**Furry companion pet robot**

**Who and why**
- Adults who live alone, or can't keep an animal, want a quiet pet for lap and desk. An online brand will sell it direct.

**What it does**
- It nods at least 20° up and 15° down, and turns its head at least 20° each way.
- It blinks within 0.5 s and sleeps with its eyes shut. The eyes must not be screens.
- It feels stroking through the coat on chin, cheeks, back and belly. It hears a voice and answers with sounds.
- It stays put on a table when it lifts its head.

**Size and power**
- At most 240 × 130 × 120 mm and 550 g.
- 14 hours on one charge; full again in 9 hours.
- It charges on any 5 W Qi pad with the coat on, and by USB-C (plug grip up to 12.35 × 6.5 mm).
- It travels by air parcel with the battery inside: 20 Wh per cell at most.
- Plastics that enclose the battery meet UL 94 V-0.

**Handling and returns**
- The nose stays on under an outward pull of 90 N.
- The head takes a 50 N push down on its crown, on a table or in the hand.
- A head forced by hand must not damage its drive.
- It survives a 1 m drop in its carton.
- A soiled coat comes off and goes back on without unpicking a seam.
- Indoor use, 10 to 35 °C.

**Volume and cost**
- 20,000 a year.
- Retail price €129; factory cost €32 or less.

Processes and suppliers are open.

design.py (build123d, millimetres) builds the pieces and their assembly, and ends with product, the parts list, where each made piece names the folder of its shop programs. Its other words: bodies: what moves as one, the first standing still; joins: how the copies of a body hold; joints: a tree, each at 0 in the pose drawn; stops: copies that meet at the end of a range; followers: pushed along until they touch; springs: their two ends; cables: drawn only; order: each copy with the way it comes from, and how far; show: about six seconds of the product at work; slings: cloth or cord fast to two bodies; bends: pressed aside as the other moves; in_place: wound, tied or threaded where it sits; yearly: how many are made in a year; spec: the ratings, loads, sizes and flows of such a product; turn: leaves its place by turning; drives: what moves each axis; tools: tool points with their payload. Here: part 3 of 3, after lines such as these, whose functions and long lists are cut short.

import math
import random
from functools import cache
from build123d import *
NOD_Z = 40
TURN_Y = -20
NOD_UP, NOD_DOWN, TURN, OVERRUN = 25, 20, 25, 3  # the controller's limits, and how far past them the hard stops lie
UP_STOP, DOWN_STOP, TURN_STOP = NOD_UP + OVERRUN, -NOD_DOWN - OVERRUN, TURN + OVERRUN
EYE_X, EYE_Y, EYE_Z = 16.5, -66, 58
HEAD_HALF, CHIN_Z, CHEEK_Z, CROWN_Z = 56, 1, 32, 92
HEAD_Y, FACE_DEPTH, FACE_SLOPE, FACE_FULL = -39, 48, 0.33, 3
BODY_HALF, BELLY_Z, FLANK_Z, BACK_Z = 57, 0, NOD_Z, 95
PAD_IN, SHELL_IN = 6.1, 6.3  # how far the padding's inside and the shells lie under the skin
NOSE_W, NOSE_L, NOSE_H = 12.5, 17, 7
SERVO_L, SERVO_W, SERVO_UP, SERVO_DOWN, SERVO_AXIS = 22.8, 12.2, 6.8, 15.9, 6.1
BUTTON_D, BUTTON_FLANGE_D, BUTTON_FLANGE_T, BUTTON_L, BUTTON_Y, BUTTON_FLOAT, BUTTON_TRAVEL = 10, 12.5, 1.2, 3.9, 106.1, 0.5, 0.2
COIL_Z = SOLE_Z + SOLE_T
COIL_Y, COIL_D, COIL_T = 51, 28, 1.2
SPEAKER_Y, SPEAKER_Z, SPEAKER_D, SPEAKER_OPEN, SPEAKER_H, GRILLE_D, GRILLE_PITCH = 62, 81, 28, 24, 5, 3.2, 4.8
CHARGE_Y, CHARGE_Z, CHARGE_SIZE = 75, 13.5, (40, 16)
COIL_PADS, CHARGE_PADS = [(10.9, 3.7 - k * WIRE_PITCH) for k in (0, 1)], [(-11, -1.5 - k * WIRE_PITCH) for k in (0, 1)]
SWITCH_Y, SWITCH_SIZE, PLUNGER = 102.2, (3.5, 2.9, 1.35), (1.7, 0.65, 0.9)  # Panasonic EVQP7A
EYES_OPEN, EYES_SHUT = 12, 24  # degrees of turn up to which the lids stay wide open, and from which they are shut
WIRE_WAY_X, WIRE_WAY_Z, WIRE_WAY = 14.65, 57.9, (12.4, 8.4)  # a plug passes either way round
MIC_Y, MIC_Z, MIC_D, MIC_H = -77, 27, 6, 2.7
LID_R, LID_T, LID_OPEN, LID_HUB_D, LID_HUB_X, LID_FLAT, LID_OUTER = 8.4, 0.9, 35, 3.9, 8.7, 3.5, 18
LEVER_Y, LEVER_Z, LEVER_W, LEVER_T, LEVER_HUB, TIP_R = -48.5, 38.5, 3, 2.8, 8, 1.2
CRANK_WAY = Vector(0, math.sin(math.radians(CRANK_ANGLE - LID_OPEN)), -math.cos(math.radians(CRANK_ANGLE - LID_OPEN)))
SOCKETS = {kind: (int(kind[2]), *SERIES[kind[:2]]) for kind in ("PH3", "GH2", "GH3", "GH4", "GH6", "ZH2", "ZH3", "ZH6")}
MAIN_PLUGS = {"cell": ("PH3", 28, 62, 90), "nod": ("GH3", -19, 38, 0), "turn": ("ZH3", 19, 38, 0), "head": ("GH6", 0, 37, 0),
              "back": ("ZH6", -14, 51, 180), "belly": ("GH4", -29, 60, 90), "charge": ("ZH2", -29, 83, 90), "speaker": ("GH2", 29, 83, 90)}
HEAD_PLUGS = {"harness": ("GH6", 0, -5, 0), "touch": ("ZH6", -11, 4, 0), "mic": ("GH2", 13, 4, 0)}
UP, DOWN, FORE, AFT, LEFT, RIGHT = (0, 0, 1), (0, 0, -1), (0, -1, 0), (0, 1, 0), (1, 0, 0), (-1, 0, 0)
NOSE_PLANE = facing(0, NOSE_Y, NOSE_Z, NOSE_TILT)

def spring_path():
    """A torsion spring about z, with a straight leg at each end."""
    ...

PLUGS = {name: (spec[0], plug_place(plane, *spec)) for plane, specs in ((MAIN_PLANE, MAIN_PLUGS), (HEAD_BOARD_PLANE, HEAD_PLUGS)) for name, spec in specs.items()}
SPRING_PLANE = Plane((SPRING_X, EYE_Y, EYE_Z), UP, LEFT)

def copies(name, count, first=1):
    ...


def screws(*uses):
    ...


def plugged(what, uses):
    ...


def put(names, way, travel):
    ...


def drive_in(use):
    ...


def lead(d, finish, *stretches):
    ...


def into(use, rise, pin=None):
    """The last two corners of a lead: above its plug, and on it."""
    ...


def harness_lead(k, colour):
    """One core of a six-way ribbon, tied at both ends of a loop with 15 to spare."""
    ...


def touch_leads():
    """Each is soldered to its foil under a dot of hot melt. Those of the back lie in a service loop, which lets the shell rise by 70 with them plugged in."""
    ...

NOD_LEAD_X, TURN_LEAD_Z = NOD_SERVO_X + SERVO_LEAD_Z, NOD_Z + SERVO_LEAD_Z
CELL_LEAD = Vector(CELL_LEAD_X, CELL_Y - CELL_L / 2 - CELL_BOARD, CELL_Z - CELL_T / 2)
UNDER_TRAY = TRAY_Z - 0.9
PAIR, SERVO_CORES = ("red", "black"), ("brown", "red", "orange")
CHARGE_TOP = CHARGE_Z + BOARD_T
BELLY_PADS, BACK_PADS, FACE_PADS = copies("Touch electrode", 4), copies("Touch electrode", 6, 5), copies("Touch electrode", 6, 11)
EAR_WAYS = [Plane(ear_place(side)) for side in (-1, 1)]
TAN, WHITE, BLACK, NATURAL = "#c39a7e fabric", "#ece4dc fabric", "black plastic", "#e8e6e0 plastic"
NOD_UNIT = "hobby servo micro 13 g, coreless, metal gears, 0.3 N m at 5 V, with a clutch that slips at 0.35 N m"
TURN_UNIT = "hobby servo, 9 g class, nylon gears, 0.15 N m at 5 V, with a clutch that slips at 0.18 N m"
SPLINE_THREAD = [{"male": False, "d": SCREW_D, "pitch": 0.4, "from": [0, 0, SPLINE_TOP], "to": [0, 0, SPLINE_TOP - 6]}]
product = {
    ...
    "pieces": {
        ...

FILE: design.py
        "Nod servo output": {"bought": NOD_UNIT, "finish": "brass", "material": "brass", "grams": 0.9, "threads": SPLINE_THREAD},
        "Turn servo": {"bought": TURN_UNIT, "finish": "blue plastic", "material": "ABS", "grams": 8.3},
        "Turn servo output": {"bought": TURN_UNIT, "finish": "brass", "material": "brass", "grams": 0.7, "threads": SPLINE_THREAD},
        "Nod horn": {"bought": "servo horn, single arm 16, hub 7.2 across and 6 high, 21-tooth spline", "finish": "white plastic", "material": "acetal (POM)", "grams": 0.4},
        "Turn horn": {"bought": "servo horn, single arm 16, hub 7.2 across, 21-tooth spline", "finish": "white plastic", "material": "acetal (POM)", "grams": 0.3},
        "Nod horn screw": {"bought": "ISO7045 M2x8"},  # both horn screws are set with thread lock
        "Turn horn screw": {"bought": "ISO7045 M2x8"},
        **{name: {"bought": "nylon cable tie, 2.5 wide and 100 long, 80 N, drawn round a flat harness", "finish": "white plastic", "material": "PA6", "grams": 0.15} for name in ("Body tie", "Head tie")},
        "Bush": {"bought": "acetal flanged bush, 3 bore, 4.5 across, 5 long, flange 7.5", "finish": NATURAL, "material": "acetal (POM)", "grams": 0.09},
        **{f"Socket {kind}": {"bought": f"JST {kind[:2]} header, {kind[2]} ways, top entry, surface mount", "finish": "#e6dcc0 plastic", "material": "PA6", "grams": 0.25} for kind in SOCKETS},
        **{f"Plug {kind}": {"bought": f"JST {kind[:2]} plug housing, {kind[2]} ways, with crimp contacts", "finish": "white plastic", "material": "PA6", "grams": 0.2} for kind in SOCKETS},
        **{f"Screw 2x{length}": {"bought": f"TAPPING 2x{length}"} for length in (6, 8, 16)},
        "Ear filling": {"bought": "polyester fibrefill", "finish": "white fabric", "material": "felt", "grams": 0.2},
        "Ear edging": {"bought": "polyester embroidery thread, as a satin stitch 1.5 wide", "finish": WHITE, "material": "fabric", "grams": 0.02},
        "Neck elastic": {"bought": "braided elastic cord 1.5, a ring of 180 that stretches to 360", "finish": TAN, "material": "rubber", "grams": 0.3},
        "Zip": {"bought": "concealed nylon spiral zip no. 3, 180 long, closed ends, with slider", "finish": TAN, "material": "fabric", "grams": 2.3},
    },
    "bodies": {
        "body": ["Belly shell-1"],
        "neck": ["Neck lower-1", "Neck upper-1", "Nod servo output-1", "Nod horn-1", "Nod horn screw-1", "Pivot pin-1", "Turn servo-1", "Bush-2", "Blink cam-1",
                 *screws("turn servo", "neck", "cam")],
        "head": ["Head frame-1", "Turn servo output-1", "Turn horn-1", "Turn horn screw-1", "Pivot pin-2", "Head tie-1", "Face shell-1", "Occiput shell-1", "Head board-1", "Microphone-1",
                 "Eye carrier-1", "Lid shaft-1", "Lever pin-1", "Lid spring-1", "Head padding-1", "Head fur-1", "Mask-1", "Nose-1", "Nose washer-1", *FACE_PADS,
                 *[copy for name in ("Eye core", "Eye iris", "Eye ring", "Ear", "Ear filling", "Ear insert", "Ear edging") for copy in copies(name, 2)],
                 *plugged("Socket", HEAD_PLUGS), *plugged("Plug", HEAD_PLUGS), *screws("head board", "nose", "carrier", "head")],
        "lever": ["Blink lever-1", "Pushrod-1"],
        "lids": ["Eyelids-1"],
        "button": ["Power button-1"],
        "plunger": ["Switch plunger-1"],
    },
    "joins": [
        ["Cell tape-1", "Core frame-1", "glue"], ["Speaker-1", "Back shell-1", "glue"], ["Microphone-1", "Face shell-1", "glue"],
        *[[copy, "Belly shell-1", "glue"] for copy in ("Charging coil-1", "Magnet-1", "Magnet-2", *BELLY_PADS)],
        *[[copy, "Back shell-1", "glue"] for copy in BACK_PADS],
        *[[copy, "Face shell-1", "glue"] for copy in FACE_PADS],
        *[[copy, "Main board-1", "solder"] for copy in ("Switch-1", "USB socket-1", *plugged("Socket", MAIN_PLUGS))],
        *[[copy, "Head board-1", "solder"] for copy in plugged("Socket", HEAD_PLUGS)],
        *[[plug, socket, "press"] for plug, socket in zip(plugged("Plug", PLUGS), plugged("Socket", PLUGS))],  # the plugs hold by latches and detents
        ["Body tie-1", "Servo retainer-1", "tie"], ["Head tie-1", "Head frame-1", "tie"],
        ["Bush-2", "Neck lower-1", "press"], ["Pivot pin-2", "Head frame-1", "press"], ["Lid shaft-1", "Eye carrier-1", "press"], ["Lever pin-1", "Eye carrier-1", "press"],
        ["Pivot pin-1", "Neck lower-1", "press"], ["Blink lever-1", "Pushrod-1", "overmould"],
        ["Mask-1", "Head fur-1", "sew"], ["Head padding-1", "Head fur-1", "sew"], ["Body padding-1", "Body fur-1", "sew"], ["Neck fur-1", "Body fur-1", "sew"], ["Neck fur-1", "Head fur-1", "sew"],
        ["Neck elastic-1", "Neck fur-1", "sew"], ["Zip-1", "Body fur-1", "sew"],  # seams butt, without their allowances
        *[join for k in (1, 2) for join in (
            [f"Eye core-{k}", "Eye carrier-1", "glue"], [f"Eye iris-{k}", f"Eye core-{k}", "glue"], [f"Eye ring-{k}", "Face shell-1", "snap"], [f"Eye ring-{k}", "Mask-1", "sew"],
            [f"Ear-{k}", "Head fur-1", "sew"], [f"Ear insert-{k}", f"Ear-{k}", "sew"], [f"Ear edging-{k}", f"Ear insert-{k}", "sew"])],
    ],
    "joints": [
        {"name": "nod", "type": "hinge", "on": "body", "moves": "neck", "at": [0, 0, NOD_Z], "axis": RIGHT, "range": [-NOD_DOWN, NOD_UP]},
        {"name": "turn", "type": "hinge", "on": "neck", "moves": "head", "at": [0, TURN_Y, NOD_Z], "axis": UP, "range": [-TURN, TURN]},
        {"name": "lever", "type": "hinge", "on": "head", "moves": "lever", "at": [0, LEVER_Y, LEVER_Z], "axis": RIGHT, "range": [-1, 17]},
        {"name": "lids", "type": "hinge", "on": "head", "moves": "lids", "at": [0, EYE_Y, EYE_Z], "axis": LEFT, "range": [-6, 2 * LID_OPEN + 6]},
        {"name": "button", "type": "slide", "on": "body", "moves": "button", "at": [0, BUTTON_Y, FLANK_Z], "axis": FORE, "range": [-BUTTON_FLOAT, BUTTON_TRAVEL]},
        {"name": "plunger", "type": "slide", "on": "body", "moves": "plunger", "at": [0, SWITCH_Y, FLANK_Z], "axis": FORE, "range": [0, BUTTON_TRAVEL]},
    ],
    "stops": [{"joint": "nod", "at": DOWN_STOP, "between": ["Neck lower-1", "Core frame-1"]}, {"joint": "nod", "at": UP_STOP, "between": ["Neck upper-1", "Servo retainer-1"]},
              *[{"joint": "turn", "at": at, "between": ["Head frame-1", "Neck lower-1"]} for at in (-TURN_STOP, TURN_STOP)],
              {"joint": "plunger", "at": BUTTON_TRAVEL, "between": ["Switch plunger-1", "Switch-1"]}, {"joint": "button", "at": -BUTTON_FLOAT, "between": ["Power button-1", "Back shell-1"]}],
    "followers": [{"joint": "lever", "between": ["Blink lever-1", "Blink cam-1"], "toward": -1}, {"joint": "lids", "between": ["Eyelids-1", "Pushrod-1"], "toward": -1},
                  {"joint": "plunger", "between": ["Switch plunger-1", "Power button-1"], "toward": -1}],
    "springs": [{"copy": "Lid spring-1", "from": ["head", list(SPRING_PLANE.from_local_coords(spring_path() @ 0))], "to": ["lids", list(SPRING_PLANE.from_local_coords(spring_path() @ 1))]}],
    "slings": [["Neck fur-1", "body", "head"]],
    "bends": [["Neck elastic-1", "Occiput shell-1"]],
    "drives": [  # a hand that overpowers a servo slips its clutch, up to the hard stop
        {"joint": "nod", "by": ["Nod servo-1", "Nod servo output-1"], "rated": 0.1, "peak": 0.3, "speed": 120},  # on a table, a nod down presses the chin and lifts the chest
        {"joint": "turn", "by": ["Turn servo-1", "Turn servo output-1"], "rated": 0.05, "peak": 0.15, "speed": 150},
    ],
    "tools": [{"on": "Nose-1", "at": list(NOSE_PLANE.offset(NOSE_H).origin), "payload_kg": 0}],
    # Rails. VBAT 3.7 V, 2.7 A for half a second at most: the protected cell, on its three-wire lead with the thermistor, through a 2 A resettable fuse.
    # VIN 5 V, 1 A: USB-C, or the charging board's Qi receiver, which asks the pad or dock for no more than is drawn, and ends the transfer when hot.
    # From it a switching charger gives the cell 0.8 A and watches its thermistor, with the cut-off at 55 C. Charging leaves 1.3 W in the body, which warms it by 15 K.
    # VSYS 3.3 to 4.6 V, 0.5 A, for logic and voice: from VIN through a diode, or else from the cell through a transistor, so that it doesn't hold a charge open.
    # +5V, 1.5 A: a boost converter with a 3.5 A choke on VBAT, behind a load switch. The servos stall at 0.8 and 0.6 A, each through a shunt whose amplifier the processor reads;
    # it opens the switch after half a second of stall, and on heat at the thermistor over the cell, low charge or a watchdog reset. +3V3, 0.3 A: a regulator.
    # Each servo has its driver and potentiometer inside, and takes +5V, ground and a pulse on its own lead. The speaker hangs on a class-D amplifier.
    # Ten body electrodes go to the main board's touch controller; six face electrodes and the microphone go to the head board, and on by the neck harness.
    "cables": [
        *[lead(1.1, colour, ("body", CELL_LEAD + (1.3 * k, 0, 0), CELL_LEAD + (1.3 * k, -5.5, 0), (CELL_LEAD.X + 1.3 * k, CELL_LEAD.Y - 5.5, 48), (26 + 1.3 * k, 36, 54), *into("cell", 7 + k, 1 + k)))
          for k, colour in enumerate(("red", "black", "white"), -1)],
        *[lead(0.8, colour, ("body", (NOD_LEAD_X + k * 0.8, 1 - SERVO_AXIS, NOD_Z), (NOD_LEAD_X + k * 0.8, -9.6, NOD_Z), (NOD_LEAD_X + k, -9.6, 50.2), (NOD_LEAD_X + k, 26, 50.2), *into("nod", 5, 1 + k)))
          for k, colour in enumerate(SERVO_CORES, -1)],
        *[lead(0.8, colour, ("neck", (SERVO_AXIS - 1, TURN_Y - k, TURN_LEAD_Z), (20 + k, TURN_Y - k, TURN_LEAD_Z), (20 + k, -13, TURN_LEAD_Z), (20 + k, -8, 26), (20 + k, 3, 26)),
               ("body", (20 + k, 7, 31), (20 + k, 10, 36), (20 + k, 17, 38), (20 + k, 17, 44), (18 + k, 26, 52), *into("turn", 5, 1 + k))) for k, colour in enumerate(SERVO_CORES, -1)],
        *[harness_lead(k, colour) for k, colour in enumerate(("red", "black", "blue", "green", "white", "grey"))],
        *[lead(0.6, colour, ("head", (2 * k - 1, MIC_Y + MIC_H, MIC_Z), (2 * k - 1, -66 - k, MIC_Z), (k - 30, -54 + k, 30), (k - 30, -53, 50), (k - WIRE_WAY_X, -52, WIRE_WAY_Z + 1),
                             (k - WIRE_WAY_X, -30, WIRE_WAY_Z), (k - WIRE_WAY_X, -22, 62), *into("mic", 4, k))) for k, colour in enumerate(PAIR)],
        *[lead(0.8, colour, ("body", (9, SPEAKER_Y + 3 * k - 1.5, SPEAKER_Z - 3.7), (9, SPEAKER_Y + 3 * k - 1.5, 68), (k - 28, SPEAKER_Y + k, 65), (k - 28, 76 - k, 62), (24, 76 - k, 62),
                             *into("speaker", 8, k))) for k, colour in enumerate(PAIR)],  # in a service loop as well
        *[lead(0.8, colour, ("body", (x, CHARGE_Y + y, CHARGE_TOP), (x, CHARGE_Y + y, UNDER_TRAY), (-33, 70 + k, UNDER_TRAY), (-37, 70 + k, 24), (-37, 70 + k, 50), *into("charge", 5, k)))
          for k, (colour, (x, y)) in enumerate(zip(PAIR, CHARGE_PADS))],
        *[lead(0.6, "copper", ("body", (6 + 2 * k, COIL_Y + 7, COIL_Z + COIL_T), (6 + 2 * k, COIL_Y + 7, 11), (6 + 2 * k, CHARGE_Y + y, 11), (x, CHARGE_Y + y, 11), (x, CHARGE_Y + y, CHARGE_Z)))
          for k, (x, y) in enumerate(COIL_PADS)],
        *touch_leads(),
    ],
    "order": [
        {"put": ["Belly shell-1"]},
        put([*BELLY_PADS, "Charging coil-1", "Magnet-1", "Magnet-2"], UP, 40),
        put("Charging board-1", UP, 40), drive_in("charging board"),
        {"group": "deck", "steps": [{"put": ["Core frame-1"]}, put("Cell tape-1", DOWN, 20)]},
        {"group": "core", "steps": [{"put": ["Cell tray-1"]}, put("Cell-1", UP, 20), put("@deck", UP, 30), drive_in("cell tray")]},
        put("@core", UP, 40), drive_in("core frame"),
        {"group": "main board", "steps": [{"put": ["Main board-1"]}, put(plugged("Socket", MAIN_PLUGS), UP, 15), put(["Switch-1", "Switch plunger-1", "USB socket-1"], UP, 15)]},
        put("@main board", UP, 30), drive_in("main board"),
        {"group": "nod drive", "steps": [{"put": ["Nod servo-1", "Nod servo output-1"]}, put("Nod horn-1", LEFT, 10), put("Nod horn screw-1", LEFT, 15)]},
        {"group": "head board", "steps": [{"put": ["Head board-1"]}, put(plugged("Socket", HEAD_PLUGS), AFT, 15)]},
        {"group": "lever", "steps": [{"put": ["Pushrod-1"]}, put("Blink lever-1", AFT, 10)]},
        {"group": "eyes", "steps": [
            {"put": ["Eye carrier-1"]}, put(copies("Eye core", 2), FORE, 15), put(copies("Eye iris", 2), FORE, 15),
            put("@lever", AFT, 25), put("Lever pin-1", LEFT, 35), put("Eyelids-1", -CRANK_WAY, 20), put("Lid spring-1", AFT, 25), put("Lid shaft-1", LEFT, 50)]},
        {"group": "face", "steps": [{"put": ["Face shell-1"]}, put([*FACE_PADS, "Microphone-1"], AFT, 50)]},
        {"group": "head", "steps": [
            {"put": ["Neck lower-1"]}, put("Pivot pin-1", RIGHT, 15), put("Bush-1", LEFT, 10), put(["Bush-2", "Blink cam-1"], DOWN, 20), put(["Turn servo-1", "Turn servo output-1"], UP, 30), drive_in("turn servo"),
            put("@nod drive", UP, 25), put("Neck upper-1", UP, 25), drive_in("neck"), drive_in("cam"), put("Turn horn-1", UP, 15),
            put("Head frame-1", FORE, 40), put("Pivot pin-2", DOWN, 20), put("Turn horn screw-1", UP, 30), put("@head board", AFT, 60), drive_in("head board"),
            put("@eyes", FORE, 30), drive_in("carrier"), put("@face", FORE, 50), put(plugged("Plug", HEAD_PLUGS), AFT, 50), put("Occiput shell-1", AFT, 70), drive_in("head")]},
        put("@head", UP, 60), put("Servo retainer-1", UP, 50), drive_in("retainer"), {"put": ["Body tie-1", "Head tie-1"], "in_place": "tied"},
        {"group": "back", "steps": [{"put": ["Back shell-1"]}, put([*BACK_PADS, "Speaker-1"], DOWN, 50)]},
        put("Power button-1", UP, 20), put(plugged("Plug", MAIN_PLUGS), UP, 20),  # the wired back shell hangs 70 above, on its service loops
        put("@back", UP, 50), drive_in("body"),
        *[{"group": f"ear {k}", "steps": [{"put": [f"Ear-{k}"]}, put(f"Ear insert-{k}", -ear.z_dir, 15), put(f"Ear edging-{k}", -ear.z_dir, 15), put(f"Ear filling-{k}", ear.y_dir, 20)]} for k, ear in enumerate(EAR_WAYS, 1)],
        {"group": "hood", "steps": [
            {"put": ["Head fur-1"]}, put("Mask-1", FORE, 40), *[put(f"@ear {k}", -ear.y_dir, 20) for k, ear in enumerate(EAR_WAYS, 1)],
            put("Nose-1", NOSE_PLANE.z_dir, 15), put("Nose washer-1", -NOSE_PLANE.z_dir, 15), put(screws("nose"), -NOSE_PLANE.z_dir, 15),
            put("Head padding-1", AFT, 90), put(copies("Eye ring", 2), AFT, 80)]},
        put("@hood", FORE, 90),
        {"group": "sack", "steps": [{"put": ["Body fur-1"]}, put("Zip-1", FORE, 100), put("Body padding-1", FORE, 100), put("Neck fur-1", FORE, 20)]},
        put("@sack", AFT, 130), {"put": ["Neck elastic-1"], "in_place": "tied"},
    ],
    "show": [
        {"move": {"nod": NOD_UP - 5}, "seconds": 0.8},
        {"move": {"turn": EYES_OPEN}, "seconds": 0.7},
        {"move": {"turn": TURN}, "seconds": 0.3},
        {"move": {"turn": EYES_OPEN}, "seconds": 0.3},
        {"move": {"turn": -EYES_OPEN}, "seconds": 1},
        {"move": {"turn": -TURN}, "seconds": 0.3},
        {"move": {"turn": 0, "nod": NOD_UP}, "seconds": 0.9},
        {"move": {"nod": 0}, "seconds": 0.8},
        {"move": {"nod": 10}, "seconds": 0.4},
        {"move": {"nod": 0}, "seconds": 0.4},
    ],
    "spec": {"size": [115, 210, 104], "grams": 440, "volts": 3.7, "run_hours": 14,
             "loads": [{"on": "Nose-1", "newtons": 90, "way": list(NOSE_PLANE.z_dir)}, {"on": "Face shell-1", "newtons": 50, "way": DOWN, "at": [0, HEAD_Y - 6, CROWN_Z - SHELL_IN]}]},
}
